We hire out cleaning machines to shops, clinics and food plants, and we need a self-driving floor scrubber. It should sweep along edges, scrub with clean water and take the dirty water up again, in places too tight for a ride-on machine. It works among customers, so it must see people, shelves and stairs, and stop dead on a red button.

Our units change hands every few days. Untrained staff fill them, push them by hand, drop them into vans and return them dirty. Whatever brushes, wipes or holds water must come out for washing without tools, and must not go back the wrong way round. Two people load the machine. It charges at the docks we already own.

This is a middle-priced product: cost matters, but a unit off hire costs us more than a slightly dearer part.

The maker assembles in its own hall and has metalworking, machining and wiring shops. It buys from moulders, extruders, foundries, rubber and foam converters, spring makers, platers and electronics assemblers.

| Need | Target or limit |
|---|---|
| Volume | 1,500 a year |
| Width | 560 mm at most |
| Aisle in which it turns on the spot | 850 mm |
| Height, cleaning and in the van | 720 mm at most |
| Mass, tanks empty | 50 kg at most |
| Clean water; dirty water | 10 L each |
| Scrubbed width | 340 mm or more |
| Speed | 0.7 m/s or more |
| Run time | 5 h at 200 W average |
| Our docks | 25.6 V nominal, 14 A; two sprung contacts 34 mm apart, 70 mm above the floor, met by the rear |
| Ramps, not cleaning, tanks full | 5° |
| Push handle | 250 N at the bar; bar 800 mm or more above the floor |
| Protection | IP33 |

---

**Turning in 850 mm**

The aisle sets the layout. A machine that turns on the spot sweeps a circle round its drive axle, so I put the axle near the middle of the length. The farthest point is then the rear skirt's corner. Its arc centre lies 129 out and 222 back, and its radius is 112, so it sweeps √(129² + 222²) + 112 = 369 mm, a circle of 738. With the axle 150 further forward, the same corner would sweep 506 mm and need an aisle over a metre wide.

The price is five points of support: two drive wheels, one castor ahead and two behind. On a rigid frame the castors would lift the drive wheels off at the foot of a ramp. Each wheel therefore sits on an arm that swings about a pin 85 mm ahead of the axle, with a coil spring pressing it down. The spring (2.5 wire, 11 coils, 1.2 N/mm) is compressed 51.5 mm. That is 62 N, or 95 N at the axle through the lever of 130/85. With the wheel's own weight the tread carries about 130 N. A pin in a rubber-lined hole stops the arm after 16 mm of drop and 7 of rise.

Full, the machine weighs about 60 kg. A 5° ramp asks 589 × 0.087 = 51 N, plus some 12 N of rolling drag. Shared by two wheels of 82.5 mm radius that is 2.6 N m each, and a hub motor gives 4 N m rated and 12 peak. Ordinary gear motors would need room inboard, but the battery tub leaves only 25 mm beside each wheel hanger. The hub motors bring spring-applied brakes of 8 N m, which close when their supply is cut.

**Energy and weight**

Five hours at 200 W is 1,000 Wh. A 25.6 V, 40 Ah lithium iron phosphate pack holds 1,024 Wh in 8.5 kg. Lead-acid at about 35 Wh/kg would weigh 29 kg and break the two-person limit. The battery hangs in a tub through the main deck, 41 mm above the floor. The clean tank sits over it and the waste tank behind, so both weights stay between the castors.

I keep the tanks separate. One divided tank, refilled before its dirty side is emptied, would be a lift of over 20 kg; apart, each is about 12 kg. The clean tank lifts out under the lid, and a flute in its side passes a tongue of the head deck, so it goes in one way only. The waste tank slides out at the rear with the rear shell as its front. Both are rotationally moulded HDPE, which gives closed hollow shapes from modest tools. The fan pulls up to 12 kPa, some 680 N on the waste tank's roof, so that tank has 4.5 mm walls and ribs in roof and floor, against 3.5 mm and no ribs on the other. How far the waste tank's plain front wall bows in must be worked out.

**Scrubbing in 90 mm of length**

Between the dust tray and the squeegee there is about 90 mm. Two discs that cover 340 mm would each need 170 or more. A 70 mm roller fits, and it throws grit forward into the tray, so the floor needs no sweeping first. Its 100 W motor drives it through a 16:48 belt at 1,000 rpm with 0.9 N m, or 26 N at the bristles.

The widths grow toward the rear: jets over 352 mm, bristles over 382, blades over 456. Twelve jets of 0.6 mm pass about 1.8 L/min at 1 bar, so the pump runs in short pulses. Ten litres over five hours is 33 mL/min.

Roller, squeegee and tray share one deck built on an extruded aluminium hood. A stepper with a Tr8 × 2 screw raises it 20 mm and lowers it 8. The screw holds its place without power. Two springs between lift and deck let the deck follow the floor. In work they push with about 54 N, and with the deck's weight the floor carries some 93 N. At a friction of 0.5 that drag, with rolling, takes 2.4 N m a wheel.

**A handle that disappears**

A fixed push handle would stand far above 720 mm. Mine is a 25 × 1.5 aluminium tube that folds forward round the body and swings 150° to put the bar 878 mm up. A sprung pin on each side locks both ends of the swing.

At 250 N each side takes 125 N. At the socket's mouth the lever is 354 mm, so the tube sees 44 N m, or 72 MPa. At the pivot, 51 N m on a lock radius of 15.5 mm puts 3.3 kN on the 8 mm pin, 65 MPa in shear. The load runs down a 3 mm upright to a bar on the main deck. A level pull on the raised bar puts 87 N m into the upright's row of bolt holes, about 42 MPa. All this assumes that both sides share.

**Frame, skin and sight**

The frame is mostly 3 mm 5052 sheet, laser-cut and bent, on two 20 × 15 bars. At 1,500 a year I would not pay for stamping dies. The skins are another matter: curved, visible and full of seats, they justify moulds. They are ABS, mostly 3 mm, with PC for the black band, the corner windows and the light ring, and lean so that they leave the mould. The die-cast knuckles are drilled afterwards in a jig.

A lidar on the roof would miss low shelves. I leave a slot from 181 to 214 mm above the floor and put the lidar there. A depth camera, a line lidar, ultrasonic pairs and five cliff sensors cover what that plane misses. Motors, drivers, pump, fan, computer and sensors are bought, sealed where water reaches them.

**Cables and hoses**

The power leads to wheels, roller and dock run low, under the main deck and slot liner; those to the fan and the control board run above. The red button breaks the coil of the contactor that feeds every motor; the computer stays on. Signal leads climb beside the posts. Loops cross the lid hinge, the wheel arms and the lift. The suction hose joins two elbows that lie level in the middle of the lift's travel, so it bends evenly both ways.

**Building and opening it**

Rails, uprights and posts go on the main deck first, then tub, nose, wheel modules and brush deck from below, and the tail from behind. Skirt, liner, electronics and head deck follow, then shells, fan and computer. Battery, clean tank, lid, handle and waste drawer go in near the end.

For washing, the side brushes pull off magnets. Two thumb screws free the rear skirt. Roller and squeegee then slide out to the left after two more screws and one, and the tray comes out to the right after one.

**Check against the brief**

Three changes asked for below are missing from the model that follows, and all hold up its release: lifting grips, brake release and castors that pass sills.

- Width: met, 503 mm over the side brushes.
- Aisle: met, 738 mm swept.
- Height: met, 643 mm over the stop button.
- Mass: about 40 kg by the parts list, inside 50; to be weighed. Two people at a van need grips made for lifting, so loading is missed. Four folding grips must be bolted to the frame, two a side; the skins need openings for them. Their places have yet to be found, clear of the lidar's slot, the wheels, the folded handle and the rear shell that slides out.
- Clean water: met. 269 × 147 × 206 below and 269 × 185 × 57 above give about 10.9 L.
- Dirty water: to be tested. I estimate 10.3 L when the float shuts, less than a brimful clean tank, so a full fill recovered completely would stop the suction early. That would leave a wet floor, so the control stops the spray when the waste tank's level sensor, 385 mm above the floor, meets water. The float shuts at about 390, some 309 × 190 × 5 = 0.3 L later, so 10.0 L fit below the sensor and the suction can still dry the floor; both levels are to be checked on a sloping floor too.
- Scrubbed width: met, 382 mm.
- Edges: met, the side brushes reach 251 mm out, the skirt 241.
- Speed: met, 93 rpm on a 165 mm wheel is 0.8 m/s.
- Seeing and stopping: to be tested. The line lidar meets the floor 550 mm ahead. Braking tends to lift the drive wheels on their arms, so each presses with about 100 N instead of 130. At a wet friction of 0.3 they grip with 60 N, so 60 kg stops in 60 × 0.8² / (2 × 60) = 0.32 m. If that is too long, the speed must fall.
- Run time: 1,024/200 = 5.1 h, met at that average with a new battery and no reserve, but missed once it has lost 2.3%. It needs a larger pack, or the buyer's word, not yet in, on the age at which five hours still count. With fan (120 W) and roller (100 W) both at full power, 47 W at the wheels and the rest, the draw passes 350 W and the time falls below 3 h, so both must run well under full power; to be tested.
- Docks: met, contacts 34 apart at 70 mm on the rear, with a 25.6 V pack and a 20 A fuse for the 14 A.
- Ramp: motors met; grip to be tested. At the ramp's foot the wheels drop about 10 mm and press less, and a wet surface may let them slip; they would then need stiffer springs. At the crest the arms reach their upper stop, and a castor lifts briefly.
- Handle: height met, bar at 878 mm. At 250 N the tube, lock pins and uprights hold if both sides share: 72, 65 and 42 MPa against about 170, 500 (in shear) and 160; the sharing and the screwed joint between head deck and uprights are to be tested. A level pull tips the empty machine back at about 392 × 0.28 / 0.88 = 125 N, if its weight lies over the axle. A level push with the front castor blocked tips it forward sooner, at about 392 × 0.17 / 0.88 = 76 N. I read the 250 N as the handle's strength, since rolling takes 12 N on the level and 51 + 12 = 63 N up the ramp with full tanks. The buyer has yet to confirm that; to stand 250 N level, a castor would have to lie 250 × 0.88 / 392 = 0.56 m from the weight, too far for the aisle. A shove or tug against a sill or closed brakes can still tip it, so a yellow label on the bar, turned to whoever pushes, forbids both and has two people empty its tanks and lift it over sills; tipping is to be tested, on the ramp too. A label alone leaves the hazard open: the castors, front and rear, must also grow or move farther from the axle until they pass sills. With the power off the brakes hold, so it must be switched on to be pushed. A flat battery or a pressed red button strands it, so pushing by hand is missed in both cases. A button on the bar must free both brakes for as long as it is held, at some cost. It needs a small battery of its own, and must be dead while the bar is folded. Still to be worked out are its circuit beside the wheel driver's brake outputs, the battery's place and the lead past the handle's pivot.
- IP33: to be tested.
- No tools: met for brushes, squeegee, tray and tanks. New blades in the squeegee need a hex key for ten small screws.
- Wrong way round: met. The clean tank is keyed, the squeegee's head is wider behind, and a reversed roller meets a bearing where its socket should be and stands out.
- Volume: the processes suit 1,500 a year; cost is not costed, and must be before release.

design.py (build123d, millimetres) builds the pieces and their assembly, and ends with product, the parts list, where each made piece names the folder of its shop programs. Its other words: bodies: what moves as one, the first standing still; joins: how the copies of a body hold; joints: a tree, each at 0 in the pose drawn; stops: copies that meet at the end of a range; couples: gears, screws, belts and cables; followers: pushed along until they touch; rolls: how it runs on the floor; springs: their two ends; cables: drawn only; order: each copy with the way it comes from, and how far; show: about six seconds of the product at work; along: threaded on before the wire is fixed; carries: the load of its use; yearly: how many are made in a year; spec: the ratings, loads, sizes and flows of such a product; drives: what moves each axis; tools: tool points with their payload; unit: two parts of one bought reducer or screw. Part 1 of 5:

FILE: design.py
"""Commercial floor scrubber robot. It drives toward -y; +x is its left side."""
import functools
import math
from collections import namedtuple

from build123d import *


Plan = namedtuple("Plan", "z half front rear r_front r_rear")  # a rounded outline at one height

# ---- Skin
HEIGHT = 629
WALL = 3
THIN = 2.5
SEAM = 1
DRAFT = 1
EDGE_BREAK = 0.3
SHUT_OFF = 3  # lean of an edge along which the halves of a mould shut on each other
HEM_Z = 35
SKIRT_TOP = Plan(181, 233, -224, 275, 151, 128)
SKIRT = (Plan(HEM_Z, 241, -252, 308, 120, 126), Plan(118, 238.5, -249.5, 297, 120, 126), SKIRT_TOP)  # hem, shoulder, top
TAIL = (Plan(HEM_Z, 241, 0, 334, 100, 112), Plan(104, 239, 0, 332, 100, 112), Plan(159, 235, 0, 284, 100, 127))
SKIRT_BLEND, TAIL_BLEND = 36, 20
SKIRT_SEAM_Y, SKIRT_SEAM_CORNER = 134, (145, 6)  # foot; where its corner ends, and how high that is
TRIM_SEAM_Y = 220  # where the front skirt's upper strip meets the rear trim
LEDGE_W = 27
WINDOW, WINDOW_R, WINDOW_Z, WINDOW_ANGLE, WINDOW_DRAFT = 52, 7, 78, 51, 8
SHELL = (Plan(199, 232, -220, 263, 152, 133), Plan(441, 180.5, -187, 235, 106, 114))
SLOT_TOP_Z = 214
SHELL_SEAM_Y = (51, 46)  # foot, top
SHELL_STEP_Y, SHELL_STEP_Z = 94, 204
REAR_SHELL_TOP = 432
FLANGE_W = 18
SLIT_W, SLIT_H, SLIT_Z = 80, 6, 385
SLIT_DIP = 35  # the line lidar looks down at the floor 550 ahead, for steps and low things
SONAR_W, SONAR_H, SONAR_Z, SONAR_ANGLE = 23, 53, 261, 54
SONAR_CAN, SONAR_PITCH, SONAR_PROUD, SONAR_EDGE = 14, 26, 1.4, 0.6
SONAR_HOLE, SONAR_SLEEVE, SONAR_DEEP = 17, 3.6, 14
SONAR_CANS = [(0, SONAR_PITCH / 2), (0, -SONAR_PITCH / 2)]
GRIP_ANGLE, GRIP_W, GRIP_DEEP = 30, 108, 17
GRIP_Z = (352, 388)  # where the scoop runs out, lower edge of the plate
GRIP_LAND, GRIP_SCREW = 14, 5.5  # beside the scoop; from the edge
WAIST = Plan(441, 177, -183.5, 231, 103, 110)
WAIST_SCREW_X, WAIST_SCREW_Y, WAIST_SCREW_Z = 56, 24, 447.5
HEAD = (Plan(451, 181, -188, 234, 106, 113), Plan(597, 183, -190, 236, 107, 114))
TRIM_TOP = 468
BAND = (Plan(TRIM_TOP, 182, -189, 236, 104, 112), Plan(597, 184.5, -198, 238, 107, 112))
BAND_END_Y, BAND_SINK, BAND_GAP = 34, 2, 0.6
CREASE = ((-175, TRIM_TOP), (-66, 578), (40, 582))  # y, z: the step that follows the folded handle
CAMERA_W, CAMERA_H, CAMERA_Z = 72, 14, 565
BAND_SONAR_Z = 499
VENT_Y, VENT_L, VENT_H, VENT_Z, VENT_PITCH = 84, 40, 3.5, 574, 7.5
VENT_SCREEN = (48, 26, 0.5)
PORT_Y, PORT_Z, PORT_L, PORT_H = 84, 487, 56, 30
LID = Plan(606, 185.5, -203, 239, 108, 119)  # foot of the light ring
LID_Z, RING_TOP, RING_R, RING_W = 600, 626, 18, 24
SKIN_INSET, SKIN_GROOVE = 16, 27
SCREEN_W, SCREEN_L, SCREEN_Y = 150, 94, -126
STOP_AT, STOP_D, STOP_H = (118, -131), 26, 14
MIC_AT, MIC = (-56, 198), (10, 5)

# ---- Handle
PIVOT_Y, PIVOT_Z = 148, 563
HANDLE_X, HANDLE_D, HANDLE_WALL, HANDLE_R = 208, 25, 1.5, 100
HANDLE_KNEE_Y, HANDLE_DROP, HANDLE_REACH = -45, 37, 237  # where it turns down, by how many degrees, and how far to the bar
HANDLE_SWING = 150
LABEL_L, LABEL_T = 160, 0.2  # the warning on the bar
KNUCKLE_D, KNUCKLE_X, KNUCKLE_L = 45, 191, 35
SOCKET_D, SOCKET_L, SOCKET_DEEP, SOCKET_SCREW = 31, 58, 32, 44
SOCKET_BORE, SOCKET_SEAT, SOCKET_BOSS = HANDLE_D + 0.8, 0.6, 3  # the tube is bonded in; spot face and tapped boss of the cross screw
CAP_D, CAP_EDGE, CAP_L = 34, 0.4, 22.5
BRACKET_D = 52

# ---- Side brushes
BRUSH_X, BRUSH_Y, BRUSH_D, TUFTS, TUFT_D = 164, -213, 175, 36, 2.4
HUB_FLANGE, HUB_SCREWS = (44, 27), [(15, 0), (-15, 0)]  # across, height
HUB_BORE, MAGNET = (52, 64), (6, 3)

# ---- Screw holes
CLEAR = {2.2: 2.5, 2.9: 3.2, 3.5: 3.9, 4.2: 4.5, 3: 3.4, 4: 4.5, 5: 5.5, 6: 6.6, 8: 8.4, 10: 10.5}
PILOT = {2.2: 1.7, 2.9: 2.3, 3.5: 2.8, 4.2: 3.3}
CLINCH = {3: (4.2, 6.3, 1.5), 4: (5.4, 7.9, 2), 5: (6.4, 8.7, 2), 6: (8.7, 11, 4)}  # hole, body, height
PITCH = {3: 0.5, 4: 0.7, 5: 0.8, 6: 1, 8: 1.25, 10: 1.5}


def pairs(*points):
    """Each point and its mirror image across the centre line."""
    return [(side * x, *rest) for x, *rest in points for side in (1, -1)]


def grid(centre, dx, dy):
    return [(centre[0] + i * dx / 2, centre[1] + j * dy / 2) for i in (1, -1) for j in (1, -1)]


# ---- Chassis
SHEET, BEND_R = 3, 3
DECK_Z = 172
DECK_TOP = DECK_Z + SHEET
HEAD_DECK_Z = 435
HEAD_DECK_TOP = HEAD_DECK_Z + SHEET
HEAD_DECK = Plan(HEAD_DECK_Z, 175, -181, 226, 101, 108)
SKIRT_SCREWS = pairs((61, -211), (44, -204), (202, -128), (219, 90), (112, 260))
SHELL_SCREWS = pairs((80, -173), (167.5, -20))
BAND_SCREWS = pairs((60, -175), (168, -50))
POST_D, TAP_DEEP, DRILL_DEEP = 16, 15, 19
RAIL, RAIL_X, RAIL_Y = (20, 15), 155, (-121, 226)  # two bars on the main deck that carry posts, wheels, uprights and tail
RAIL_TOP = DECK_TOP + RAIL[1]
RAIL_SCREWS_Y, RAIL_TAIL_Y = (-15, 160), (200, 218)
LONG_POSTS = pairs((RAIL_X, -112))
UPRIGHT_X, UPRIGHT_Y, UPRIGHT_W, UPRIGHT_FLANGE = RAIL_X + RAIL[0] / 2, 87, 76, 22  # inner face, middle; they take the handle's load from the head deck's wings
UPRIGHT_BOLTS = [(y, DECK_TOP + RAIL[1] / 2) for y in (-28, 0, 28)]
UPRIGHT_NUTS = [(UPRIGHT_X - 12, y) for y in (-29, 29)]
UPRIGHT_SCREWS = pairs(*((x, UPRIGHT_Y + y) for x, y in UPRIGHT_NUTS))
SHORT_POSTS = pairs((70, -185), (135, -150))
BATTERY, BATTERY_Y, BATTERY_Z = (210, 155, 182), -50.5, 41
PAD, PAD_Z = (100, 16, 4), 150  # foam that keeps the battery still
WELL = (BATTERY[0] + 4, BATTERY[1] + 6)
TUB_FLANGE, TUB_LIP = 28, 22
TUB_SCREWS = grid((0, BATTERY_Y), 180, WELL[1] + 40)
NOSE = Plan(70, 235, -246, 300, 115, 100)
NOSE_REAR, NOSE_EAR = -138, (182, -104)  # the ears carry the cliff sensors ahead of the drive wheels
FRONT_CASTOR_Y, REAR_CASTOR = -191, (52, 289)
TAIL_HALF, TAIL_Y, TAIL_FOOT_Z, TAIL_LIP_Y, TAIL_LIP_TOP = 92, 253, 48, 329.6, 84
TAIL_TOP_HALF, TAIL_EAR, TAIL_TAPER = RAIL_X + 9, (100, 190), (100, 150)  # its top spreads to the rails
DOCK_WAY = (-33, 132)  # through its wall, for the leads of the dock contacts and the rear sensors
TAIL_BOLTS, TAIL_RAIL_BOLTS = pairs((70, 237)), pairs(*((RAIL_X, y) for y in RAIL_TAIL_Y))
CONTACT_W, CONTACT_Z, CONTACT_NOTCH_Z = 90, 70, 106  # the dock sensor looks out above the contacts
TAIL_SCREWS = pairs((72, CONTACT_Z))
CONTACT_SCREWS = pairs((36, CONTACT_Z))
STUD_AT, STUD = (217, 155), (5, 25)  # they steady the rear skirt's ends
FENCE_X, FENCE_Y, FENCE_ANGLE, FENCE_END_Y = 160, -137, 30, 40
PLATFORM_INSET, PLATFORM_Z, CEILING_Z = 22, 200, 217
RUNNER_X = 75
PLATFORM_LEGS = [(0, 160), *pairs((RUNNER_X, 170), (RUNNER_X, 220), (188, 60), (122, -105))]
CEILING_SCREWS = pairs((174, -108))
BOARD_PLATE_Y, BOARD_PLATE_HALF = -135, 122
BOARD_PLATE_SCREWS = pairs((100, -151))
BOARD, BOARD_Z, BOARD_STAND = (150, 110, 1.6), 300, 7
BOARD_HOLES = grid((0, 0), BOARD[0] - 10, BOARD[1] - 10)
HEADER_X, HEADER_PITCH, HEADER_ROW = 64, 9, 47
HEADERS = {  # the control board's plugs: a column on each side, a row below and one above
    **{name: (side * HEADER_X, (k - 3.6) * HEADER_PITCH) for side, names in (
        (1, ("left brush", "left nose", "lidar", "electrodes", "valve", "pump", "band sonar", "main switch", "computer")),
        (-1, ("right brush", "right nose", "roller driver", "tank sensor", "wheel driver", "lift motor", "limit switch", "stop button", "LED strip"))) for k, name in enumerate(names)},
    "supply": (-46, -HEADER_ROW), "right sonar": (-20, -HEADER_ROW), "front sonar": (0, -HEADER_ROW), "left sonar": (20, -HEADER_ROW),
    "battery": (-42, HEADER_ROW), "rear sensors": (-22, HEADER_ROW), "line lidar": (0, HEADER_ROW), "bumper": (48, HEADER_ROW)}
WING_X, WING_Y, WING_TOP, WING_FLANGE = 166, (50, 160), 592, 28
WING_EAR = (165, 540, 570)  # rear edge, foot and top of the seat for a lock spring
CAMERA_WING_Y, CAMERA_WING_HALF = -162, 42
COLLAR_MOUTH = (288, 202, -53)  # width, length, middle
COLLAR_Z, COLLAR_LIP = HEAD[1].z + 0.5, 6  # the seam under it takes the gates' vestiges on the rims of head shell and band
COLLAR_SCREWS = pairs((147, 70), (147, 140))
WAY_D, SMALL_WAY = 26, 14
FRONT_WAYS, REAR_WAYS, TAIL_WAY, LIDAR_WAY = pairs((190, -84)), pairs((184, 118)), (-30, 205), (0, -172)
DECK_WAYS, INNER_WAY = [*FRONT_WAYS, *REAR_WAYS, TAIL_WAY], (-124, 6)
TRUNK_WAYS, TRUNK_WAY = pairs((151, -72)), (13, 44)

# ---- Wheels
WHEEL_D, WHEEL_W, WHEEL_X, AXLE_D, AXLE_FLAT = 165, 46, 201, 16, 6.5
AXLE_Z, AXLE_THREAD, AXLE_NUT = WHEEL_D / 2, (1.5, 10), (24, 8)  # M16 x 1.5: pitch, length beyond the arm; ISO 4035: across flats, height
ARM, ARM_X, ARM_SPAN = 30, RAIL_X, (-100, 62)
ARM_PIVOT_Y, ARM_STOP_Y, ARM_SPRING_Y = -85, -49, 45
PIN_D, BUFFER, STOP_PIN_DROP = 10, (24, 20), 2  # buffer outside, inside; the stop pin lies below its middle
PIN_PLAY, PIN_TIP, PIN_HEAD, CLIP_GROOVE = 0.04, 4, (13, 2), (8, 1.05)  # groove for DIN 6799 8
ARM_BORES = ((ARM_PIVOT_Y, PIN_D + 2), (ARM_STOP_Y, BUFFER[0]), (0, AXLE_D))
ARM_PINS = ((ARM_PIVOT_Y, 0), (ARM_STOP_Y, -STOP_PIN_DROP))
ARM_SWING = [round(math.degrees((end * (BUFFER[1] - PIN_D) / 2 - STOP_PIN_DROP) / (ARM_STOP_Y - ARM_PIVOT_Y)), 1) for end in (-1, 1)]  # the wheel drops 16 and rises 7
HANGER, HANGER_SPAN = (40, 120, 3.5), (-104, -32)
PIN_GRIP = HANGER[0] + 0.5
HANGER_BOLTS_Y = (-91, -46)
SET_SCREW_PITCH = 14
SEAT_T, SEAT_TAP = 2, (10, 14)  # thread and drill in the arm
WHEEL_SPRING = dict(wire=2.5, outer=32, active_coils=11, free_length=122, fitted_length=DECK_Z - AXLE_Z - ARM / 2 - 2 * SEAT_T)

# ---- Brush deck
ROLLER_Y, ROLLER_D, ROLLER_SPAN, ROLLER_TUBE = 170, 70, (-190, 194), (40, 2)
ROLLER_Z = ROLLER_D / 2
TUBE_SEAT, TUBE_SEAT_DEEP = 37, (41.5, 26)  # bored at the driven and the idle end, with a shoulder for each plug; the roller has 1.5 of end float
PLUG_L, PLUG_WEB, PLUG_R, HEX, HEX_LEAD = 26, 9.5, TUBE_SEAT / 2 - 0.06, 13, 3
IDLE_PIN, IDLE_BOSS = (8, 40), 6
BEARING, SEAL = (22, 8, 7), (22, 10, 6)  # 608, and its lip seal: outside, bore, width
HOUSING_SEAT, PLUG_SEAT, IDLE_BORE = BEARING[0] - 0.01, BEARING[0] + 0.04, IDLE_PIN[0] - 0.05  # pressed, fit M7; bonded; for a grooved pin
HOUSING_D, HOUSING_L, HOUSING_LIP, HOUSING_FLANGE, HOUSING_PILOT = 28, 19, 19, (44, 5), (26, 2.5)
SHAFT_JOURNAL, SHAFT_LAND, SHAFT_HEAD, SHAFT_FLAT = 40, 8, 18, (3.5, 8)
HOOD_HALF, HOOD_Y, HOOD_TOP = 197, (122, 208.5), 78
HOOD_PORTS = [(127, 52, 0), (141, 71.5, -90), (203, 72.5, -135)]  # y, z, the way that each opens
PLATE_X = HOOD_HALF + SHEET
SPRAY, SPRAY_D, SPRAY_HALF, JETS, JET_PITCH, JET_ANGLE = (133, 64), 8, 213, 12, 32, -50
SPRAY_WALL, JET_D, LUG_T = 1, 0.6, 1.5  # the jets pass 1.8 L/min at 1 bar, in short pulses
FITTING_X = PLATE_X + LUG_T
SQUEEGEE_Y, SQUEEGEE_HALF, HOLDER_W, HOLDER_Z = 226, 228, 24, (14, 45, 48.7)  # foot, under and top of its head
HOLDER_LIPS, HOLDER_LEAD, HOLDER_STOP_X = (3, 6), 1, HOOD_HALF + 3.5  # its head is wider behind, so that it goes in one way only
SHELF_Z, SHELF_TOP, CLAMP_X = 49.5, 53, 180
BLADE_T, BLADE_H, STRAP, STRAP_Z = 3, 36, (20, 1.5), 26  # blades of 40 Shore A
BLADE_R, BLADE_HOLE, NOTCH, PLUG_T, SUCTION_SLOT = 1, 4, (5, 7), 6, (22, 17)
BLADE_SET, PLUG_FOOT_Z = 6, 5  # the blades are raised in their slots as the bristles wear; the end plugs stay off the floor
O_RING, RING_SEAT = (20, 5), 29  # between the squeegee and its elbow
NOTCH_X = [(k - 5.5) * SQUEEGEE_HALF / 6 for k in range(12)]
STRAP_SCREWS_X = (-200, -100, 0, 100, 200)
MOTOR_SIZE, MOTOR_L, MOTOR_HOLES, BELT_CENTRES = 57, 60, 47.14, 78
MOTOR_Z = ROLLER_Z + BELT_CENTRES
TEETH, BELT_PITCH, BELT_W, BELT_X = (16, 48), 3, 9, -206
HOUSING_HOLES = [(18 * math.cos(math.radians(a)), 18 * math.sin(math.radians(a))) for a in (90, 210, 330)]
GUARD_SCREWS, GUARD_DEEP, GUARD_WALL = [(134, 16), (200, 60)], 28, 2
CAP_SCREWS = [(158, 86), (186, 86)]
TRAY_Y, TRAY_Z, TRAY_WALL, TRAY_PLAY, TRAY_SILL_Z, TRAY_SCREW = (86, 119.5), (16, 46), 2, 0.4, 27, (128, 37)
TRAY_TAB, TRAY_LOOP, TRAY_NOTCH = (18, 17), (24, 30, 12), (76, 142, 72)  # the notch in the skirt's right hem: from y, to y, top
LIP_ROOT, LIP_SLOPE, LIP_L, LIP_BEAD, LIP_T, LIP_HALF = (124, 23), -45, 31, 4, 2, HOOD_HALF - 0.5  # the rubber ramp up to the tray's sill; litter passes under it
LIFT_Y, LIFT_RANGE, FLOAT = 100, (-8, 20), 16  # it scrubs in the middle of its float
ROD_X, ROD_D, ROD_PLAY, ROD_FOOT, ROD_HEAD = 62, 12, 0.02, 72, 16
BUSH_D, BUSH_L, BUSH_HOLES = 21, 57, 32  # LMH12L
CARRIER_TOP = HOOD_TOP + SHEET
HOOD_RIBS, HOOD_RIB = (131, 156), (8, 3)  # they take the carrier's threads
CARRIER_SCREWS = pairs(*((80, y) for y in HOOD_RIBS))
BUSH_SCREWS = pairs((ROD_X, LIFT_Y - BUSH_HOLES / 2), (ROD_X, LIFT_Y + BUSH_HOLES / 2))
YOKE_Z, FLOAT_X, MAGNET_X = 118, 39, -80
YOKE_ENDS, YOKE_W = (-87, 80), (36, 62)  # wide at its ends and in the middle
FLOAT_SLEEVE = (12, 8.2, YOKE_Z - CARRIER_TOP - FLOAT)
FLOAT_SPRING = dict(wire=1.5, outer=18, active_coils=7, free_length=48, fitted_length=YOKE_Z - CARRIER_TOP)
STEPPER_Z, STEPPER_HOLES, LIFT_BOLT_X, NUT_HOLES = 152, 31, 43, 16  # NEMA 17 face
LIMIT_AT = (-94, LIFT_Y)
PORT_AT, HOSE_D, BARB_L = (104, 100), 25, 30  # the suction hose's cuffs push onto tapered barbs
LOW_ELBOW_Z, LOW_ELBOW_TURN, LOW_ELBOW_HOLES = 126, -36, 60
HIGH_ELBOW_Z, HIGH_ELBOW_TURN, HIGH_ELBOW_HOLES = LOW_ELBOW_Z + sum(LIFT_RANGE) / 2, 115, 54  # the hose lies level in the middle of the lift, and bends on 100 or more
ELBOW_D, ELBOW_BORE, ELBOW_FLANGE, ELBOW_CROWN = 27, 21, (32, 12), 13.3  # at its corner; across the flange's middle and its ears; the flat for the sprue, over the corner

# ---- Tanks
TANK_WALL, WASTE_WALL, TANK_R = 3.5, 4.5, 10  # the waste tank bears the fan's suction
CLEAN_HALF, CLEAN_Y, CLEAN_SHOULDER, CLEAN_Z = 138, (-128, 26), 9, (232, 516)
FILLER_AT, FILLER_D, COUPLING_AT = (60, -62), 70, (118, -70)
DISH_AT, DISH, DISH_R, DISH_DRAFT = (66, -53), (104, 116, 14), 20, 15  # it catches what misses the filler, and drains through the tank to the floor
DISH_Z = CLEAN_Z[1] - DISH[2]
OVERFLOW, OVERFLOW_TOP, OVERFLOW_AT = (14, 1.5), (96, -17), (122, -17)
CUP_TOP, SPOUT_D, SPOUT_Z = CLEAN_Z[0] - 6, 16, DECK_Z - 3
KEY_R, KEY_AT = 20, (-CLEAN_HALF - 12, -20)  # a flute in its right side passes a tongue of the head deck, so that it goes in one way only
GRAB_PITCH, GRAB_H, GRAB_FOOT = 120, 42, 6
GRAB_SCREWS = [(0, sum(CLEAN_Y) / 2 + side * GRAB_PITCH / 2) for side in (1, -1)]
FILLER_CAP_D, VALVE_HOLE = FILLER_D + 10, 14
WASTE = (Plan(204, 159, 33, 255, 16, 84), Plan(423, 159, 33, 229, 16, 116))
ROOF_RIBS, FLOOR_RIBS, RIB_W, RIB_R = ((40, 16), (-118, 16)), ((45, 11), (-45, 11)), (24, 10), 5  # x and depth; the first roof rib is also the baffle between inlet and fan
GUIDE_X, KEEL = WASTE[0].half + 3.5, (FLOOR_RIBS[0][0] - 6.3, 6.5)  # fences lead the drawer in; two keels, close together, steer it in its floor ribs
DRAIN_AT, DRAIN_D = (146, 234), 20
FAN_AT, WASTE_MOUTH, AIR_D, WASTE_LID_TOP = (-40, 115), 110, 32, WASTE[1].z + 6.7
LID_SEAL, INLET_GASKET = (WASTE_MOUTH + 10, WASTE_MOUTH - 1.5, 3), (46, 26, 5)  # foam: outside, inside, free thickness
FAN_GASKET, FAN_RECESS = (56, 36, 26), (62, 12)  # bellows: lip, bore, free length; it follows the lid 6 down, and the suction holds its lip on
WASTE_LID_D, WASTE_LID_Z = WASTE_MOUTH + 14, WASTE[1].z + 0.7 * LID_SEAL[2]
CAGE_D, CAGE_Z, CAGE_WINDOW, CAGE_WINDOW_TOP, CUP_H = 46, 340, 24, 410, 8
FLOAT_D, FLOAT_SEAT_Z = 38, 409  # it shuts at about 10.3 litres, 29 under the roof
PIPE_D, PIPE_WALL, PIPE_TOP, SEAL_D = 32, 2, 388, 38
FLAP_PIN, FLAP_SWING = (13.4, 26), 75  # from the standpipe's top
DRAWER_OPENING = Plan(0, 171, -50, 184, 50, 56)
DRAWER_SCREWS, SHIM, SHIMS = [(0, 208), *pairs((80, 196))], (10, 5.3, 1), 2  # none to four shims take up the moulded height
RIVET_NUT, RIVET_HEAD = (7, 18), (10, 1)  # across, long
DRAWER_SEAT_Z = WASTE[1].z + RIVET_HEAD[1] + SHIMS * SHIM[2]
TANK_PAD, TANK_PAD_Z = (100, 16, 5), 226
LATCH_Y, LATCH_TRAVEL, LATCH_H = 262, 5, 11
LATCH_SCREWS = pairs((26, LATCH_Y))
SPIGOT_L, BEAD, FINGER_W = 11, 0.6, 10  # of the caps that snap into the tanks

# ---- Bought units: where they sit and where their screws go
EAR = 4
LIDAR_Y, LIDAR_SIZE = -167.5, 56
LIDAR_SCREWS = pairs((21.5, LIDAR_Y - 21.5))
CLIFF_AT, REAR_CLIFF_AT, CLIFF_HOLE = pairs((56, -232), (208, -118)), (0, 308), 10  # clear of the brushes' and the castors' circles
DOCK_SENSOR_Z, BUMPER = 97, (220, 7, 12)
PUMP_AT, VALVE_AT, CONTACTOR_AT, TANK_SENSOR_Z = (187.5, 52), (187.5, -26), (-176, 6), 385
COMPUTER_AT, WHEEL_DRIVER_Z, ROLLER_DRIVER_Z, SPEAKER_Z = (88, 122), 106, 118, 548
BOX = {  # width, length, height, distance between its two screws along its length
    "wheel driver": (96, 136, 31, 148), "roller driver": (56, 86, 24, 98), "computer": (96, 112, 44, 124), "pump": (36, 80, 42, 92), "valve": (20, 28, 34, 40),
    "contactor": (42, 44, 46, 56), "speaker": (40, 40, 16, 52), "cliff sensor": (12, 18, 14, 30), "corner sensor": (9, 16, 22, 28), "limit switch": (10, 12, 62, 24),
    "tank sensor": (16, 24, 10, 36), "dock sensor": (14, 30, 22, 42)}
TANK_SENSOR_X, TANK_SENSOR_WINDOW = -UPRIGHT_X - SHEET - EAR, (BOX["tank sensor"][1] + 2, BOX["tank sensor"][0] + 2, 5)  # its back; length, height, corner
FAN_D, FAN_H, FAN_HOLES, FAN_OUTLET_Y, FAN_OUTLET_Z = 116, 88, 130, 90, 485
NOZZLE, NOZZLE_X, EXHAUST_GASKET = (38, 32), -175.7, (48, 42, 4)  # the fan's outlet: its bore, its end, and the foam between it and the head shell
CAMERA_SCREWS = pairs((22, CAMERA_Z))
HINGE_W, HINGE_X, HINGE_PIN, HINGE_LEAF_Y, HINGE_FOOT_Z, LID_SWING = 50, 40, (246, 596), 204, 562, 95
HINGE_SCREWS = pairs((HINGE_X - 14, 572), (HINGE_X + 14, 572))
LEAF_SCREWS = pairs((HINGE_X - 14, 214), (HINGE_X + 14, 214))
LID_SCREWS, LID_BOSS_Z = pairs((96, -162), (145, -40), (125, 155)), 617
LID_WAY, LEAF_BOSS = (0, 210), 11
LID_RIBS = ((-190, 12), (-70, 18))  # where each step begins, and its height
LED_Z, LED_INSET = 612, 12

# ---- Inside the handle's pivots
BRACKET_L, BRACKET_BOLT_R, BRACKET_TAP = KNUCKLE_X - 1 - WING_X, 16, (11, 14.5)
BRACKET_TURN = 180 - HANDLE_SWING / 2  # from +y toward +z
STOP_R, DOG_W, DOG_ARC, DOG_L = 17, 7, 30, 7
STOP_GROOVE, STOP_SWEEP = (DOG_W + 0.4, 6.5), HANDLE_SWING + DOG_ARC - 1.2
KNUCKLE_FLOOR, HUB_D, HUB_L, PIVOT_BUSH = 6, 21.5, 15.8, (12, 10.04, 12)
PIVOT_D, PIVOT_SHOULDER, PIVOT_SUNK, PIVOT_LEAD = 10, 30, 10, 0.5  # ISO 7379 screw; the foot of its shoulder is sunk in the bracket
DISC, DISCS = (20, 10.2, 0.8), 3  # DIN 2093 B, in series: 560 N
DISC_H = (PIVOT_SHOULDER - PIVOT_SUNK - 1 - HUB_L) / DISCS
LOCK_PIN, LOCK_R, LOCK_ANGLE, LOCK_BITE, LOCK_TRAVEL = (8, 20), 15.5, 140, 5.5, 6  # one on each side
LOCK_HOLE = LOCK_PIN[0] + 0.1
LOCK_PIN_X = KNUCKLE_X + LOCK_BITE - LOCK_PIN[1]
LOCK_SPRING = dict(wire=0.5, outer=7, active_coils=4, free_length=16, fitted_length=LOCK_PIN_X - WING_X)
BUTTON_D, PEG_R, PEG_D, PEG_LEAD = CAP_D - 0.8, 13.7, 3.6, 0.8
KEEPER_HOLE, KEEPER_Z = 4 + LOCK_TRAVEL, HANDLE_X + LOCK_TRAVEL / 2 - KNUCKLE_X - KNUCKLE_L  # round the M4 set screw that limits the button's travel

# ---- Helpers
BOTH = (1, -1)
FOOT = (Align.CENTER, Align.CENTER, Align.MIN)
CUT = Mode.SUBTRACT
UP, DOWN, FORE, AFT, LEFT, RIGHT = (0, 0, 1), (0, 0, -1), (0, -1, 0), (0, 1, 0), (1, 0, 0), (-1, 0, 0)


def tan(degrees):
    return math.tan(math.radians(degrees))


def polar(radius, degrees):
    return radius * math.cos(math.radians(degrees)), radius * math.sin(math.radians(degrees))


def level(z, at=(0, 0)):
    return Plane((*at, z))


def side_plane(x, at=(0, 0)):
    """Seen from the left: y, z."""
    return Plane((x, *at), (0, 1, 0), (1, 0, 0))


def front_plane(y, at=(0, 0)):
    """Seen from the front: x, z; its normal is -y."""
    return Plane((at[0], y, at[1]), (1, 0, 0), (0, -1, 0))


def facing(at, way, x_dir=None):
    """A place whose z points that way; on a side, its y points up."""
    return Plane(at, x_dir or ((0, way[0], 0) if way[0] else (-way[1] or 1, 0, 0)), way).location


def on_face(way, height, points):
    """Places on a face that looks that way."""
    axis = [abs(v) for v in way].index(1)
    return [facing((*p[:axis], height, *p[axis:2]), way) for p in points]


def at_height(rows, z):
    a, b = next(((a, b) for a, b in zip(rows, rows[1:]) if z <= b.z), rows[-2:])
    return Plan(*(u + (v - u) * (z - a.z) / (b.z - a.z) for u, v in zip(a, b)))


def inset(plan, by, z=None):
    return Plan(plan.z if z is None else z, plan.half - by, plan.front + by, plan.rear - by, plan.r_front - by, plan.r_rear - by)


def outline(plan):
    z, half, front, rear, r_front, r_rear = plan
    corners = [(half - r_front, front + r_front, r_front, -90), (half - r_rear, rear - r_rear, r_rear, 0), (r_rear - half, rear - r_rear, r_rear, 90), (r_front - half, front + r_front, r_front, 180)]
    arcs = [Edge.make_three_point_arc(*(Vector(x, y, z) + Vector(*polar(r, start + turn)) for turn in (0, 45, 90))) for x, y, r, start in corners]
    return Wire([edge for a, b in zip(arcs, arcs[1:] + arcs[:1]) for edge in (a, Edge.make_line(a @ 1, b @ 0))])


def drawn(face, way, draft=0):
    """A face drawn out along a vector, narrowing by the draft."""
    body = Solid.extrude(face, way)
    if draft:
        sides = [f for f in body.faces() if abs(f.normal_at().dot(way.normalized())) < 0.5]
        body = body.draft(sides, Plane(face.center(), z_dir=way), draft)
    return body


def slab(plan, z0, z1, by=0, draft=0):
    """The outline, set in by so much, from z0 to z1; it narrows toward z1 by the draft."""
    return drawn(Face(outline(inset(plan, by, z0))), Vector(0, 0, z1 - z0), draft)


@functools.cache
def skin(rows, z0, z1, depth=0, blend=0):
    """The body through the rows from z0 to z1, or what lies so deep under its surface. A blend rounds the shoulder at the middle row."""
    def row(z):
        if blend and abs(z - rows[1].z) < blend:
            t = (z - rows[1].z + blend) / (2 * blend)
            return Plan(*((1 - t) ** 2 * a + 2 * t * (1 - t) * b + t * t * c for a, b, c in zip(at_height(rows, rows[1].z - blend), rows[1], at_height(rows, rows[1].z + blend))))
        return at_height(rows, z)

    def under(z):
        here, above = row(z), row(z + 0.01)
        side, front, rear = (depth * math.hypot(1, (above[k] - here[k]) / 0.01) for k in (1, 2, 3))
        return Plan(z, here.half - side, here.front + front, here.rear - rear, here.r_front - depth, here.r_rear - depth)

    steps = 10 if blend else 1
    return Solid.make_loft([outline(under(z0 + (z1 - z0) * k / steps)) for k in range(steps + 1)], not blend)


def on_skin(rows, z, angle, rear=False):
    """The plane that touches a corner at that height, so many degrees round from the side; x runs level and z points out."""
    def point(height):
        plan = at_height(rows, height)
        r = plan.r_rear if rear else plan.r_front
        out, along = polar(r, angle)
        return Vector(plan.half - r + out, plan.rear - r + along if rear else plan.front + r - along, height)

    out = Vector(*polar(1, angle if rear else -angle))
    across = Vector(-out.Y, out.X, 0)
    return Plane(point(z), across, across.cross(point(z + 1) - point(z)))


def on_front(rows, z):
    tangent = on_skin(rows, z, 90)
    return Plane((0, tangent.origin.Y, z), tangent.x_dir, tangent.z_dir)


def other_side(plane):
    flip = lambda v: Vector(-v.X, v.Y, v.Z)
    return Plane(flip(plane.origin), -flip(plane.x_dir), flip(plane.z_dir))


def prism(plane, points, length, both=False, radius=0):
    """A polygon drawn out along the plane's normal."""
    wire = Wire.make_polygon([plane.offset(-length if both else 0).from_local_coords(p) for p in points])
    face = Face(wire).fillet_2d(radius, wire.vertices()) if radius else Face(wire)
    return Solid.extrude(face, plane.z_dir * length * (2 if both else 1))


def plug(plane, w, h, r, z0, z1, draft=0):
    """A rounded block on the plane, w x h at z = 0, which widens outward by the draft."""
    grow = z0 * tan(draft)
    with BuildSketch(plane.offset(z0)) as section:
        if 2 * r >= min(w, h):
            SlotOverall(max(w, h) + 2 * grow, min(w, h) + 2 * grow, rotation=90 * (h > w))
        else:
            RectangleRounded(w + 2 * grow, h + 2 * grow, r + grow)
    return drawn(section.sketch.face(), plane.z_dir * (z1 - z0), -draft)


def pins(plane, points, d, length, draft=0):
    """Round pins that stand on the plane (or hang from it, if the length is negative) and narrow by the draft."""
    seats = [Plane(plane.from_local_coords(p[:2]), z_dir=plane.z_dir * math.copysign(1, length)) for p in points]
    return [Solid.make_cone(d / 2, d / 2 - abs(length) * tan(draft), abs(length), s) if draft else Solid.make_cylinder(d / 2, abs(length), s) for s in seats]


def holes(plane, points, d, depth, draft=0):
    add(pins(plane, points, d, depth, draft), mode=CUT)


def brick(x0, x1, y0, y1, z0, z1):
    return Solid.make_box(abs(x1 - x0), abs(y1 - y0), abs(z1 - z0), Plane((min(x0, x1), min(y0, y1), min(z0, z1))))


def rounded(body, end, radius=WALL / 2):
    """The body with the edges round its foot (end 0) or its top (-1) rounded."""
    return body.fillet(radius, body.edges().group_by(Axis.Z)[end])


def roots(part, z):
    """The edges at that height where a wall stands on a level face, or hangs from it."""
    flat = part.faces().filter_by(Plane.XY).filter_by_position(Axis.Z, z - 0.01, z + 0.01)
    walled = lambda out, edge: any(part.is_inside(edge @ 0.5 + (out + (edge % 0.5).cross(out) * side) / 5) for side in BOTH)
    return [edge for face in flat for edge in face.edges() if walled(face.normal_at(), edge)]


def turned(*points):
    """Revolves a half section (radius, z) about z."""
    with BuildSketch(Plane.XZ) as section:
        Polygon(*points, align=None)
    revolve(section.sketch, Axis.Z)


def folded(plane, points, length, t=SHEET):
    """A bent strip whose middle line runs through the points, so wide along the plane's normal."""
    points = [Vector(*p) for p in points]
    ways = [(b - a).normalized() for a, b in zip(points, points[1:])]
    lefts = [Vector(-w.Y, w.X) * t / 2 for w in ways]
    shifts = [lefts[0], *(a + b for a, b in zip(lefts, lefts[1:])), lefts[-1]]
    with BuildSketch(plane) as section:
        Polygon(*[tuple(p - s)[:2] for p, s in zip(points, shifts)], *[tuple(p + s)[:2] for p, s in zip(points, shifts)][::-1], align=None)
        for corner, shift, before, after in zip(points[1:], shifts[1:], ways, ways[1:]):
            inward = shift * before.cross(after).Z
            fillet(section.vertices().sort_by_distance(corner + inward)[0], BEND_R)
            fillet(section.vertices().sort_by_distance(corner - inward)[0], BEND_R + t)
    return Solid.extrude(section.sketch.face(), plane.z_dir * length)


def cups(z, points, deep, screw, floor=THIN):
    """Sunk screw seats in a moulded wall whose face lies at z; they reach so deep (upward, if positive)."""
    add(pins(level(z), points, 2 * screw + 5.5, deep, 2))
    holes(level(z), points, 2 * screw + 1, deep - math.copysign(floor, deep), 2)
    holes(level(z), points, CLEAR[screw], deep)


def ear_holes(unit, at, along_x=False):
    half = BOX[unit][3] / 2
    return [(at[0] + side * half, at[1]) if along_x else (at[0], at[1] + side * half) for side in BOTH]


# ---- Shells
LINER_PILOTS = [*ear_holes("pump", PUMP_AT), *ear_holes("valve", VALVE_AT), *ear_holes("contactor", CONTACTOR_AT)]


def window_planes():
    corner = on_skin(SKIRT, WINDOW_Z, WINDOW_ANGLE)
    upright = Plane(corner.origin, corner.x_dir, (corner.z_dir.X, corner.z_dir.Y, 0))
    return [upright, other_side(upright)]


def window_opening(plane, out=3):
    return plug(plane, WINDOW, WINDOW, WINDOW_R, -8, out, WINDOW_DRAFT)


def skirt_cutout(grow=0):
    """What the rear skirt takes out of the front one."""
    (corner, high), low, top = SKIRT_SEAM_CORNER, HEM_Z - 5, TAIL[-1].z + SEAM - grow
    lean = (top - high - low) * tan(SHUT_OFF)
    return prism(Plane.YZ, [(SKIRT_SEAM_Y + grow, low), (SKIRT_SEAM_Y + grow + lean, top - high), (corner + grow, top), (400, top), (400, low)], 300, both=True)


def behind_trim_seam(grow=0):
    low, high = TAIL[-1].z, SKIRT_TOP.z + 1
    return prism(Plane.YZ, [(TRIM_SEAM_Y + grow + 1, low), (400, low), (400, high), (TRIM_SEAM_Y + grow, high)], 300, both=True)


def tray_notch():
    front, rear, top = TRAY_NOTCH
    lean = (top - HEM_Z + 1) * tan(SHUT_OFF)
    return prism(side_plane(-300), [(front - lean, HEM_Z - 1), (rear + lean, HEM_Z - 1), (rear, top), (front, top)], 100)


@functools.cache
def skirt_wall():
    """The wall all round, with the ledge that lies on the main deck."""
    with BuildPart() as skirt:
        add(skin(SKIRT, HEM_Z, SKIRT_TOP.z, 0, SKIRT_BLEND))
        add(rounded(skin(SKIRT, HEM_Z - 1, DECK_TOP, WALL, SKIRT_BLEND), -1), mode=CUT)
        add(slab(SKIRT_TOP, DECK_TOP + WALL, SKIRT_TOP.z + 1, THIN), mode=CUT)  # rebate for the slot liner
        add(slab(SKIRT_TOP, DECK_TOP - 1, SKIRT_TOP.z, LEDGE_W), mode=CUT)
        add(skirt_cutout(), mode=CUT)
        holes(level(DECK_TOP), SKIRT_SCREWS + LATCH_SCREWS, CLEAR[4], WALL)
    return skirt.part


def make_front_skirt():
    with BuildPart() as skirt:
        add(skirt_wall())
        add(behind_trim_seam(), mode=CUT)
        add([window_opening(plane) for plane in window_planes()], mode=CUT)
        add(tray_notch(), mode=CUT)
    return skirt.part


def make_rear_trim():
    with BuildPart() as trim:
        add(skirt_wall())
        add(behind_trim_seam(SEAM), mode=Mode.INTERSECT)
    return trim.part


def make_corner_window():
    radius = SKIRT[0].r_front
    with BuildPart() as window:
        with BuildSketch(Plane.XZ):
            with Locations((0, -radius)):
                Circle(radius - 0.2)
                Circle(radius - 0.2 - WALL, mode=CUT)
        extrude(amount=WINDOW, both=True)
        add(plug(Plane.XY, WINDOW - 0.1, WINDOW - 0.1, WINDOW_R, -8, 1, WINDOW_DRAFT), mode=Mode.INTERSECT)
        add(plug(Plane.XY, WINDOW - 0.5, WINDOW - 0.5, WINDOW_R - 0.4, -8, 1), mode=Mode.INTERSECT)  # land for the gate
        add(plug(Plane.XY, WINDOW - 6, WINDOW - 6, WINDOW_R - 2.5, -8, 1, 2).cut(*pins(front_plane(WINDOW), [(0, -radius)], 2 * (radius - 0.9), 2 * WINDOW)), mode=CUT)  # the pane lies below its border
    return window.part


def contact_notch():
    half, lean = CONTACT_W / 2 + 1.5, (CONTACT_NOTCH_Z - HEM_Z + 1) * tan(SHUT_OFF)
    return prism(front_plane(400), [(-half - lean, HEM_Z - 1), (half + lean, HEM_Z - 1), (half, CONTACT_NOTCH_Z), (-half, CONTACT_NOTCH_Z)], 100)


def make_rear_skirt(drilled=True):
    top = TAIL[-1]
    with BuildPart() as skirt:
        add(skin(TAIL, HEM_Z, top.z, 0, TAIL_BLEND))
        add(rounded(skin(TAIL, HEM_Z - 1, top.z - WALL, WALL, TAIL_BLEND), -1), mode=CUT)
        add(slab(top, top.z - WALL - 1, top.z + 1, 10), mode=CUT)
        fork = [(10, -8), (7, -8), (2.7, -3), (2.7, 4), (-2.7, 4), (-2.7, -3), (-7, -8), (-9, -8), (-9, 8), (10, 27)]  # slides onto a stud under the deck
        lug = prism(level(top.z - WALL, STUD_AT), fork, WALL)
        add([lug, lug.mirror(Plane.YZ)])
        add(skirt_cutout(SEAM), mode=Mode.INTERSECT)
        add(contact_notch(), mode=CUT)
        if drilled:
            holes(front_plane(TAIL[0].rear + 1), TAIL_SCREWS, CLEAR[5], 8)
    return skirt.part


def platform(by, z0, z1, draft=2):
    """The raised part of the slot liner, behind the lidar's field, set in by so much at z0."""
    corner = FENCE_X - by * tan(FENCE_ANGLE / 2)
    half = [(corner, FENCE_Y + by), (260, FENCE_Y + by + (260 - corner) * tan(FENCE_ANGLE)), (260, 300)]
    behind = Face(Wire.make_polygon([(x, y, z0) for x, y in half] + [(-x, y, z0) for x, y in half[::-1]]))
    return slab(SKIRT_TOP, z0, z1, PLATFORM_INSET + by, draft) & drawn(behind, Vector(0, 0, z1 - z0), draft)


def make_slot_liner():
    floor, under = DECK_TOP + WALL, PLATFORM_Z - WALL
    with BuildPart() as liner:
        add(platform(0, floor, CEILING_Z, 0.8))
        add(prism(Plane.YZ, [(FENCE_END_Y + 1, PLATFORM_Z), (400, PLATFORM_Z), (400, CEILING_Z + 1), (FENCE_END_Y, CEILING_Z + 1)], 300, both=True), mode=CUT)
        add(slab(SKIRT_TOP, floor, SKIRT_TOP.z, THIN + 0.5))
        fillet(roots(liner.part, SKIRT_TOP.z), THIN / 2)
        add(rounded(platform(THIN, floor - 1, under, 0.8), -1, THIN / 2), mode=CUT)
        add(platform(WALL, PLATFORM_Z, CEILING_Z + 1, -0.8), mode=CUT)
        fillet([edge for edge in roots(liner.part, PLATFORM_Z) if edge.length > 2 * WALL], WALL / 2)
        add(pins(level(under), PLATFORM_LEGS, 12, DECK_TOP - under, DRAFT))  # hollow legs that stand on the deck
        holes(level(DECK_TOP), PLATFORM_LEGS, 7.6, under - DECK_TOP, DRAFT)
        for side in BOTH:  # the waste drawer's runners, guides and stops
            add(plug(level(WASTE[0].z, (side * RUNNER_X, 140)), 2, 190, 0.9, PLATFORM_Z - WASTE[0].z - 1, 0, -DRAFT))
            add(plug(level(CEILING_Z, (side * (GUIDE_X + 0.9), 160)), 1.8, 60, 0.5, PLATFORM_Z - CEILING_Z - 1, 0, -DRAFT))
            add(plug(level(WASTE[0].z + KEEL[1], (side * KEEL[0], 135)), 1.8, 180, 0.5, PLATFORM_Z - WASTE[0].z - KEEL[1] - 1, 0, -DRAFT))
            add(plug(Plane((side * (GUIDE_X + 5.6), 202.2, CEILING_Z), (*polar(1, -side * 20), 0), UP), 1.8, 28, 0.5, PLATFORM_Z - CEILING_Z - 1, 0, -DRAFT))
            add(plug(level(under, (side * (UPRIGHT_X + (SHEET - UPRIGHT_FLANGE) / 2), UPRIGHT_Y)), UPRIGHT_FLANGE + SHEET + 2, UPRIGHT_W + 2, 1, 0, WALL), mode=CUT)
            add(plug(level(CEILING_Z, (side * RUNNER_X, WASTE[0].front - 1.1)), 60, 1.8, 0.5, PLATFORM_Z - CEILING_Z - 1, 0, -DRAFT))
        add(pins(level(PLATFORM_Z), CEILING_SCREWS, 8, CEILING_Z - PLATFORM_Z, DRAFT))
        holes(level(CEILING_Z), CEILING_SCREWS, PILOT[3.5], -16, 0.5)
        add(plug(level(under, (0, BATTERY_Y)), *WELL, 4, 0, WALL), mode=CUT)
        add(plug(level(floor, (0, LIDAR_Y)), LIDAR_SIZE + 1, LIDAR_SIZE + 1, 5, 0, WALL), mode=CUT)
        holes(level(floor), SKIRT_SCREWS + LATCH_SCREWS, CLEAR[4], WALL)
        holes(level(under), LONG_POSTS, POST_D + 1.5, WALL)
        holes(level(under), [*FRONT_WAYS, *REAR_WAYS, INNER_WAY], WAY_D, WALL)
        add(pins(level(PLATFORM_Z), [OVERFLOW_AT], 26, CUP_TOP - PLATFORM_Z, DRAFT) + pins(level(under), [OVERFLOW_AT], SPOUT_D, SPOUT_Z - under, DRAFT))  # cup and spout for the overflow
        holes(level(CUP_TOP), [OVERFLOW_AT], 21.5, PLATFORM_Z - CUP_TOP, DRAFT)
        holes(level(SPOUT_Z), [OVERFLOW_AT], SPOUT_D - 4.5, PLATFORM_Z - SPOUT_Z, DRAFT)
        holes(level(under), [PORT_AT], HOSE_D + 4.4, WALL)
        holes(level(under), [COUPLING_AT], 12.3, WALL)
        add(pins(level(under), LINER_PILOTS, 7, -7, DRAFT))  # screw bosses
        holes(level(PLATFORM_Z), LINER_PILOTS, PILOT[3.5], -WALL - 7, 0.5)
        fillet([edge for z in (under, PLATFORM_Z) for edge in roots(liner.part, z) if edge.is_closed], THIN / 2)
    return liner.part


def sonar_planes():
    corner = on_skin(SHELL, SONAR_Z, SONAR_ANGLE)
    return [on_front(SHELL, SONAR_Z), corner, other_side(corner)]


def sonar_holes(plane):
    return pins(plane.offset(1), SONAR_CANS, SONAR_HOLE, -WALL - 2)


def slit_opening(out=3):
    """Flared, so that a slide can leave the leaning wall straight forward."""
    plane = on_front(SHELL, SLIT_Z)
    return plug(plane.offset(-WALL), SLIT_W, SLIT_H, SLIT_H, -2, WALL + out, math.degrees(math.asin(plane.z_dir.Z)) + 1)


def behind_seam(grow=0):
    (foot, top), low, high = SHELL_SEAM_Y, SHELL[0].z - 1, SHELL[1].z + 1
    return prism(Plane.YZ, [(foot + grow, low), (400, low), (400, high), (top + grow, high)], 300, both=True)


def front_shell_room():
    return rounded(skin(SHELL, SLOT_TOP_Z - 1, SHELL[1].z - WALL, WALL), -1)


def make_front_shell(drilled=True):
    top = SHELL[1]
    with BuildPart() as shell:
        add(skin(SHELL, SLOT_TOP_Z, top.z))
        add(front_shell_room(), mode=CUT)
        add(slab(top, top.z - WALL - 1, top.z + 1, FLANGE_W), mode=CUT)
        add(behind_seam(), mode=CUT)
        add(slit_opening(), mode=CUT)
        if drilled:
            add([pin for plane in sonar_planes() for pin in sonar_holes(plane)], mode=CUT)
        holes(level(top.z), SHELL_SCREWS, CLEAR[4], -WALL)
        add([plug(level(top.z, (x, y + 12)), 11, 35, 20, -WALL, 0) for x, y in LONG_POSTS], mode=CUT)  # clears the posts' screws
    return shell.part

def make_sonar_holder():
    with BuildPart() as holder:
        add(plug(Plane.XY, SONAR_W, SONAR_H, SONAR_W / 2, 0, SONAR_PROUD))
        chamfer(holder.edges().group_by(Axis.Z)[-1], SONAR_EDGE)
        add(pins(Plane.XY, SONAR_CANS, SONAR_HOLE - 0.1, -SONAR_SLEEVE, 0.7))
        holes(level(SONAR_PROUD), SONAR_CANS, SONAR_CAN + 0.25, -SONAR_SLEEVE - SONAR_PROUD, 0.7)
    return holder.part


def grip_plane():
    """Upright, on the rear corner, at the plate's lower edge."""
    corner = on_skin(SHELL, GRIP_Z[1], GRIP_ANGLE, rear=True)
    return Plane(corner.origin, corner.x_dir, (corner.z_dir.X, corner.z_dir.Y, 0))


def grip_zone(width, low):
    high, lean = SHELL[1].z - GRIP_Z[1], tan(2)
    return prism(grip_plane().offset(-60), [(-width / 2 - low * lean, low), (width / 2 + low * lean, low), (width / 2 + high * lean, high), (-width / 2 - high * lean, high)], 90)


def grip_dents(grow=0):
    """The plate's seat and the scoop behind it, on both rear corners."""
    low, top = GRIP_Z[0] - 4, SHELL[1].z + 2
    scoop = (inset(at_height(SHELL, low), -2), inset(at_height(SHELL, GRIP_Z[1]), GRIP_DEEP), inset(at_height(SHELL, top), GRIP_DEEP - 6))
    back = Solid.make_loft([outline(inset(plan, grow * k)) for plan, k in zip(scoop, (1.2, 1.1, 1))], True)
    hollow = grip_zone(GRIP_W - 2 * GRIP_LAND + 2 * grow, low - GRIP_Z[1] + 0.5).cut(back)
    corners = [edge for face in hollow.faces() if face.geom_type != GeomType.PLANE for edge in face.edges() if abs((edge % 0.5).Z) > 0.5]
    dent = hollow.fillet(WALL / 2 + grow, corners).fuse(grip_zone(GRIP_W + 2 * grow, -grow).cut(skin(SHELL, low, top, THIN + grow)))
    return [dent, dent.mirror(Plane.YZ)]


def grip_screw_planes():
    spread = lambda z: math.degrees(math.asin((GRIP_W / 2 - GRIP_SCREW + (z - GRIP_Z[1]) * tan(2)) / at_height(SHELL, z).r_rear))
    return [on_skin(SHELL, z, GRIP_ANGLE + side * spread(z), rear=True) for side in BOTH for z in (GRIP_Z[1] + 11, REAR_SHELL_TOP - 10)]


def shell_step():
    return prism(Plane.YZ, [(0, SHELL[0].z - 1), (SHELL_STEP_Y + 2, SHELL[0].z - 1), (SHELL_STEP_Y, SHELL_STEP_Z), (0, SHELL_STEP_Z)], 300, both=True)


def make_rear_shell(drilled=True):
    top = at_height(SHELL, REAR_SHELL_TOP)
    with BuildPart() as shell:
        add(skin(SHELL, SHELL[0].z, top.z))
        add(grip_dents(), mode=CUT)
        add(rounded(skin(SHELL, SHELL[0].z - 1, top.z - WALL, WALL), -1).cut(*grip_dents(WALL)), mode=CUT)
        add(behind_seam(SEAM), mode=Mode.INTERSECT)
        add(shell_step(), mode=CUT)
        add(slab(DRAWER_OPENING, top.z - WALL - 1, top.z + 1), mode=CUT)
        cups(top.z, DRAWER_SCREWS, DRAWER_SEAT_Z - top.z, 5, WALL)
        if drilled:
            add([pin for left in grip_screw_planes() for plane in (left, other_side(left)) for pin in pins(plane, [(0, 0)], PILOT[2.2], -THIN - WALL - 1)], mode=CUT)
    return shell.part


def make_left_grip_plate(drilled=True):
    with BuildPart() as plate:
        add(skin(SHELL, GRIP_Z[1] + 0.3, REAR_SHELL_TOP))
        add(skin(SHELL, GRIP_Z[1] - 1, REAR_SHELL_TOP + 1, THIN), mode=CUT)
        add(grip_zone(GRIP_W - 0.6, -1), mode=Mode.INTERSECT)
        if drilled:
            add([pin for plane in grip_screw_planes() for pin in pins(plane.offset(1), [(0, 0)], CLEAR[2.2], -THIN - 2)], mode=CUT)
    return plate.part


def make_right_grip_plate(drilled=True):
    with BuildPart() as plate:
        add(mirror(make_left_grip_plate(drilled), Plane.YZ, mode=Mode.PRIVATE))
    return plate.part


def waist_screw_planes():
    front = [Plane((x, WAIST.front, WAIST_SCREW_Z), (1, 0, 0), (0, -1, 0)) for x, in pairs((WAIST_SCREW_X,))]
    return front + [Plane((side * WAIST.half, WAIST_SCREW_Y, WAIST_SCREW_Z), (0, side, 0), (side, 0, 0)) for side in BOTH]


def waist_step():
    """The ring stands on the front shell, and reaches lower behind it."""
    return prism(Plane.YZ, [(-300, REAR_SHELL_TOP), (SHELL_SEAM_Y[1] + 3, REAR_SHELL_TOP), (SHELL_SEAM_Y[1] + 1.5, WAIST.z), (-300, WAIST.z)], 300, both=True)


def make_waist_ring(drilled=True):
    top, low = HEAD[0].z, REAR_SHELL_TOP + SEAM
    with BuildPart() as ring:
        add(slab(inset(WAIST, -0.06), top, low, 0, 0.7))
        add(slab(inset(WAIST, -0.06), top + 1, low - 1, THIN, 0.7), mode=CUT)
        add(waist_step(), mode=CUT)
        add(slab(WAIST, WAIST.z, WAIST.z + THIN, 1).cut(slab(WAIST, WAIST.z, top, FLANGE_W - 3), brick(-300, 300, SHELL_SEAM_Y[1], 300, 0, top)))  # foot
        fillet(roots(ring.part, WAIST.z + THIN), THIN / 2)
        holes(level(WAIST.z), SHELL_SCREWS, CLEAR[4], THIN)
        if drilled:
            add([pin for plane in waist_screw_planes() for pin in pins(plane.offset(1), [(0, 0)], CLEAR[2.9], -THIN - 2)], mode=CUT)
    return ring.part


def band_room(grow=0):
    """What the black band takes out of the head."""
    return prism(Plane.YZ, [(-300, TRIM_TOP - grow), (BAND_END_Y - grow, TRIM_TOP - grow), (BAND_END_Y + 2 - grow, LID_Z), (-300, LID_Z)], 300, both=True)


def head_openings(side, out=3):
    """Vents and the handle bracket's hole on both sides; the switch port on the left, the fan's outlet on the right."""
    at = lambda y, z: Plane((side * HEAD[1].half, y, z), (0, side, 0), (side, 0, 0))
    slots = [plug(at(VENT_Y, VENT_Z + k * VENT_PITCH), VENT_L, VENT_H, 0.8, -6, out, 1) for k in (-1, 0, 1)]
    if side > 0:
        slots.append(plug(at(PORT_Y, PORT_Z), PORT_L - 6, PORT_H - 6, PORT_H, -6, out, 1))
    else:
        slots += [plug(at(FAN_OUTLET_Y, FAN_OUTLET_Z + k * VENT_PITCH), VENT_L, VENT_H + 1, 0.8, -6, out, 1) for k in range(-2, 3)]
    return slots + pins(at(PIVOT_Y, PIVOT_Z).offset(-17), [(0, 0)], BRACKET_D + 1, 17 + out, -0.6)


def hinge_notches(z0):
    floors = [Face.make_rect(HINGE_W + 2, 100, level(z0, (x, HINGE_LEAF_Y - 1 + 50))) for x, in pairs((HINGE_X,))]
    return [drawn(floor, Vector(0, 0, LID_Z + 1 - z0), -SHUT_OFF) for floor in floors]


def make_head_shell(drilled=True):
    foot, top = HEAD
    with BuildPart() as shell:
        add(skin(HEAD, foot.z, top.z))
        add(rounded(skin(HEAD, foot.z + WALL, top.z + 1, WALL), 0, THIN / 2), mode=CUT)
        add(band_room(), mode=CUT)
        add(slab(foot, foot.z - 1, foot.z + WALL + 1, 4.5).cut(brick(-300, 300, -300, WING_Y[0] - 8, 0, LID_Z)), mode=CUT)
        add(slab(foot, foot.z - 1, foot.z + WALL + 1, FLANGE_W), mode=CUT)
        add(skin(HEAD, foot.z - 1, top.z + 1, WALL) & brick(-300, 0, FAN_OUTLET_Y - 26, FAN_OUTLET_Y + 26, 0, TRIM_TOP), mode=CUT)  # passes the fan's outlet
        holes(level(foot.z), SHELL_SCREWS, 12, WALL)  # for the driver
        add(pins(level(foot.z + WALL), BAND_SCREWS, 8, TRIM_TOP - foot.z - WALL, DRAFT))  # bosses for the band
        holes(level(TRIM_TOP), BAND_SCREWS, PILOT[3.5], -14, 0.5)
        for plane in waist_screw_planes():  # lugs inside the waist ring
            for w, deep, behind in ((12, 3, 1.6), (5.5, 6, 4.4)):
                add(plug(Plane(plane.offset(-THIN - behind).origin, plane.x_dir), w, deep, 1, -3.1, foot.z - WAIST_SCREW_Z + 1, 0.5))
            if drilled:
                holes(plane, [(0, 0)], PILOT[2.9], -THIN - 8)
        add([*head_openings(1), *head_openings(-1), *hinge_notches(HINGE_FOOT_Z - 1)], mode=CUT)
    return shell.part


def band_body(depth, z0, z1, radius=0):
    """The band's raised face, less the sunk cheeks below the crease; the radius rounds its foot."""
    (y0, low), (y1, knee), (y2, high) = CREASE
    line = [(y0 - 20 * (y1 - y0) / (knee - low) - 1.4 * depth, low - 20), (y1 - 0.4 * depth, knee + depth), (y2, high + depth), (400, high + depth), (400, low - 20)]
    with BuildSketch(Plane.YZ) as cheek:
        Polygon(*line[::-1], align=None)
        fillet(cheek.vertices().sort_by_distance((y1, knee, 0))[0], 45 + depth)
    face, sunk = skin(BAND, z0, z1, depth), skin(HEAD, z0 if radius else z0 - 1, z1 + 1, BAND_SINK + depth)
    if radius:
        face, sunk = rounded(face, 0, radius), rounded(sunk, 0, radius)
    return face.cut(Solid.extrude(cheek.sketch.face().moved(Pos(-300, 0, 0)), (600, 0, 0)).cut(sunk))


def camera_opening(out=3):
    y = at_height(BAND, CAMERA_Z).front
    rims = [plug(front_plane(y, (0, CAMERA_Z - drop)), CAMERA_W + 2 * flare, CAMERA_H + flare + 2 * drop, 3, z, z + 1).faces().sort_by(Axis.Y)[-1].outer_wire() for z, flare, drop in ((-4.5, 0, 0), (1, 4, 4), (out, 4 + out * tan(1) * 2, 4))]
    return Solid.make_loft(rims, True)


def make_black_band(drilled=True):
    top = BAND[1].z
    with BuildPart() as band:
        add(band_body(0, TRIM_TOP, top))
        add(band_body(WALL, TRIM_TOP + WALL, top + 1, WALL / 2), mode=CUT)
        add(slab(HEAD[0], TRIM_TOP - 1, TRIM_TOP + WALL + 1, FLANGE_W), mode=CUT)
        add(band_room(BAND_GAP), mode=Mode.INTERSECT)
        add(camera_opening(), mode=CUT)
        if drilled:
            add(sonar_holes(on_front(BAND, BAND_SONAR_Z)), mode=CUT)
        holes(level(TRIM_TOP), BAND_SCREWS, CLEAR[3.5], WALL)
        holes(level(TRIM_TOP), SHELL_SCREWS, 12, WALL)  # for the driver
    return band.part


def make_port_cap():
    with BuildPart() as cap:
        add(plug(Plane.XY, PORT_L, PORT_H, PORT_H, 0, THIN))
        fillet(cap.edges().group_by(Axis.Z)[-1], 1.8)
        add(plug(Plane.XY, PORT_L - 5.2, PORT_H - 5.2, PORT_H, -5, 0, 1))  # grips in the port
        add(plug(Plane.XY, PORT_L - 10, PORT_H - 10, PORT_H, -6, 0, -1), mode=CUT)
    return cap.part
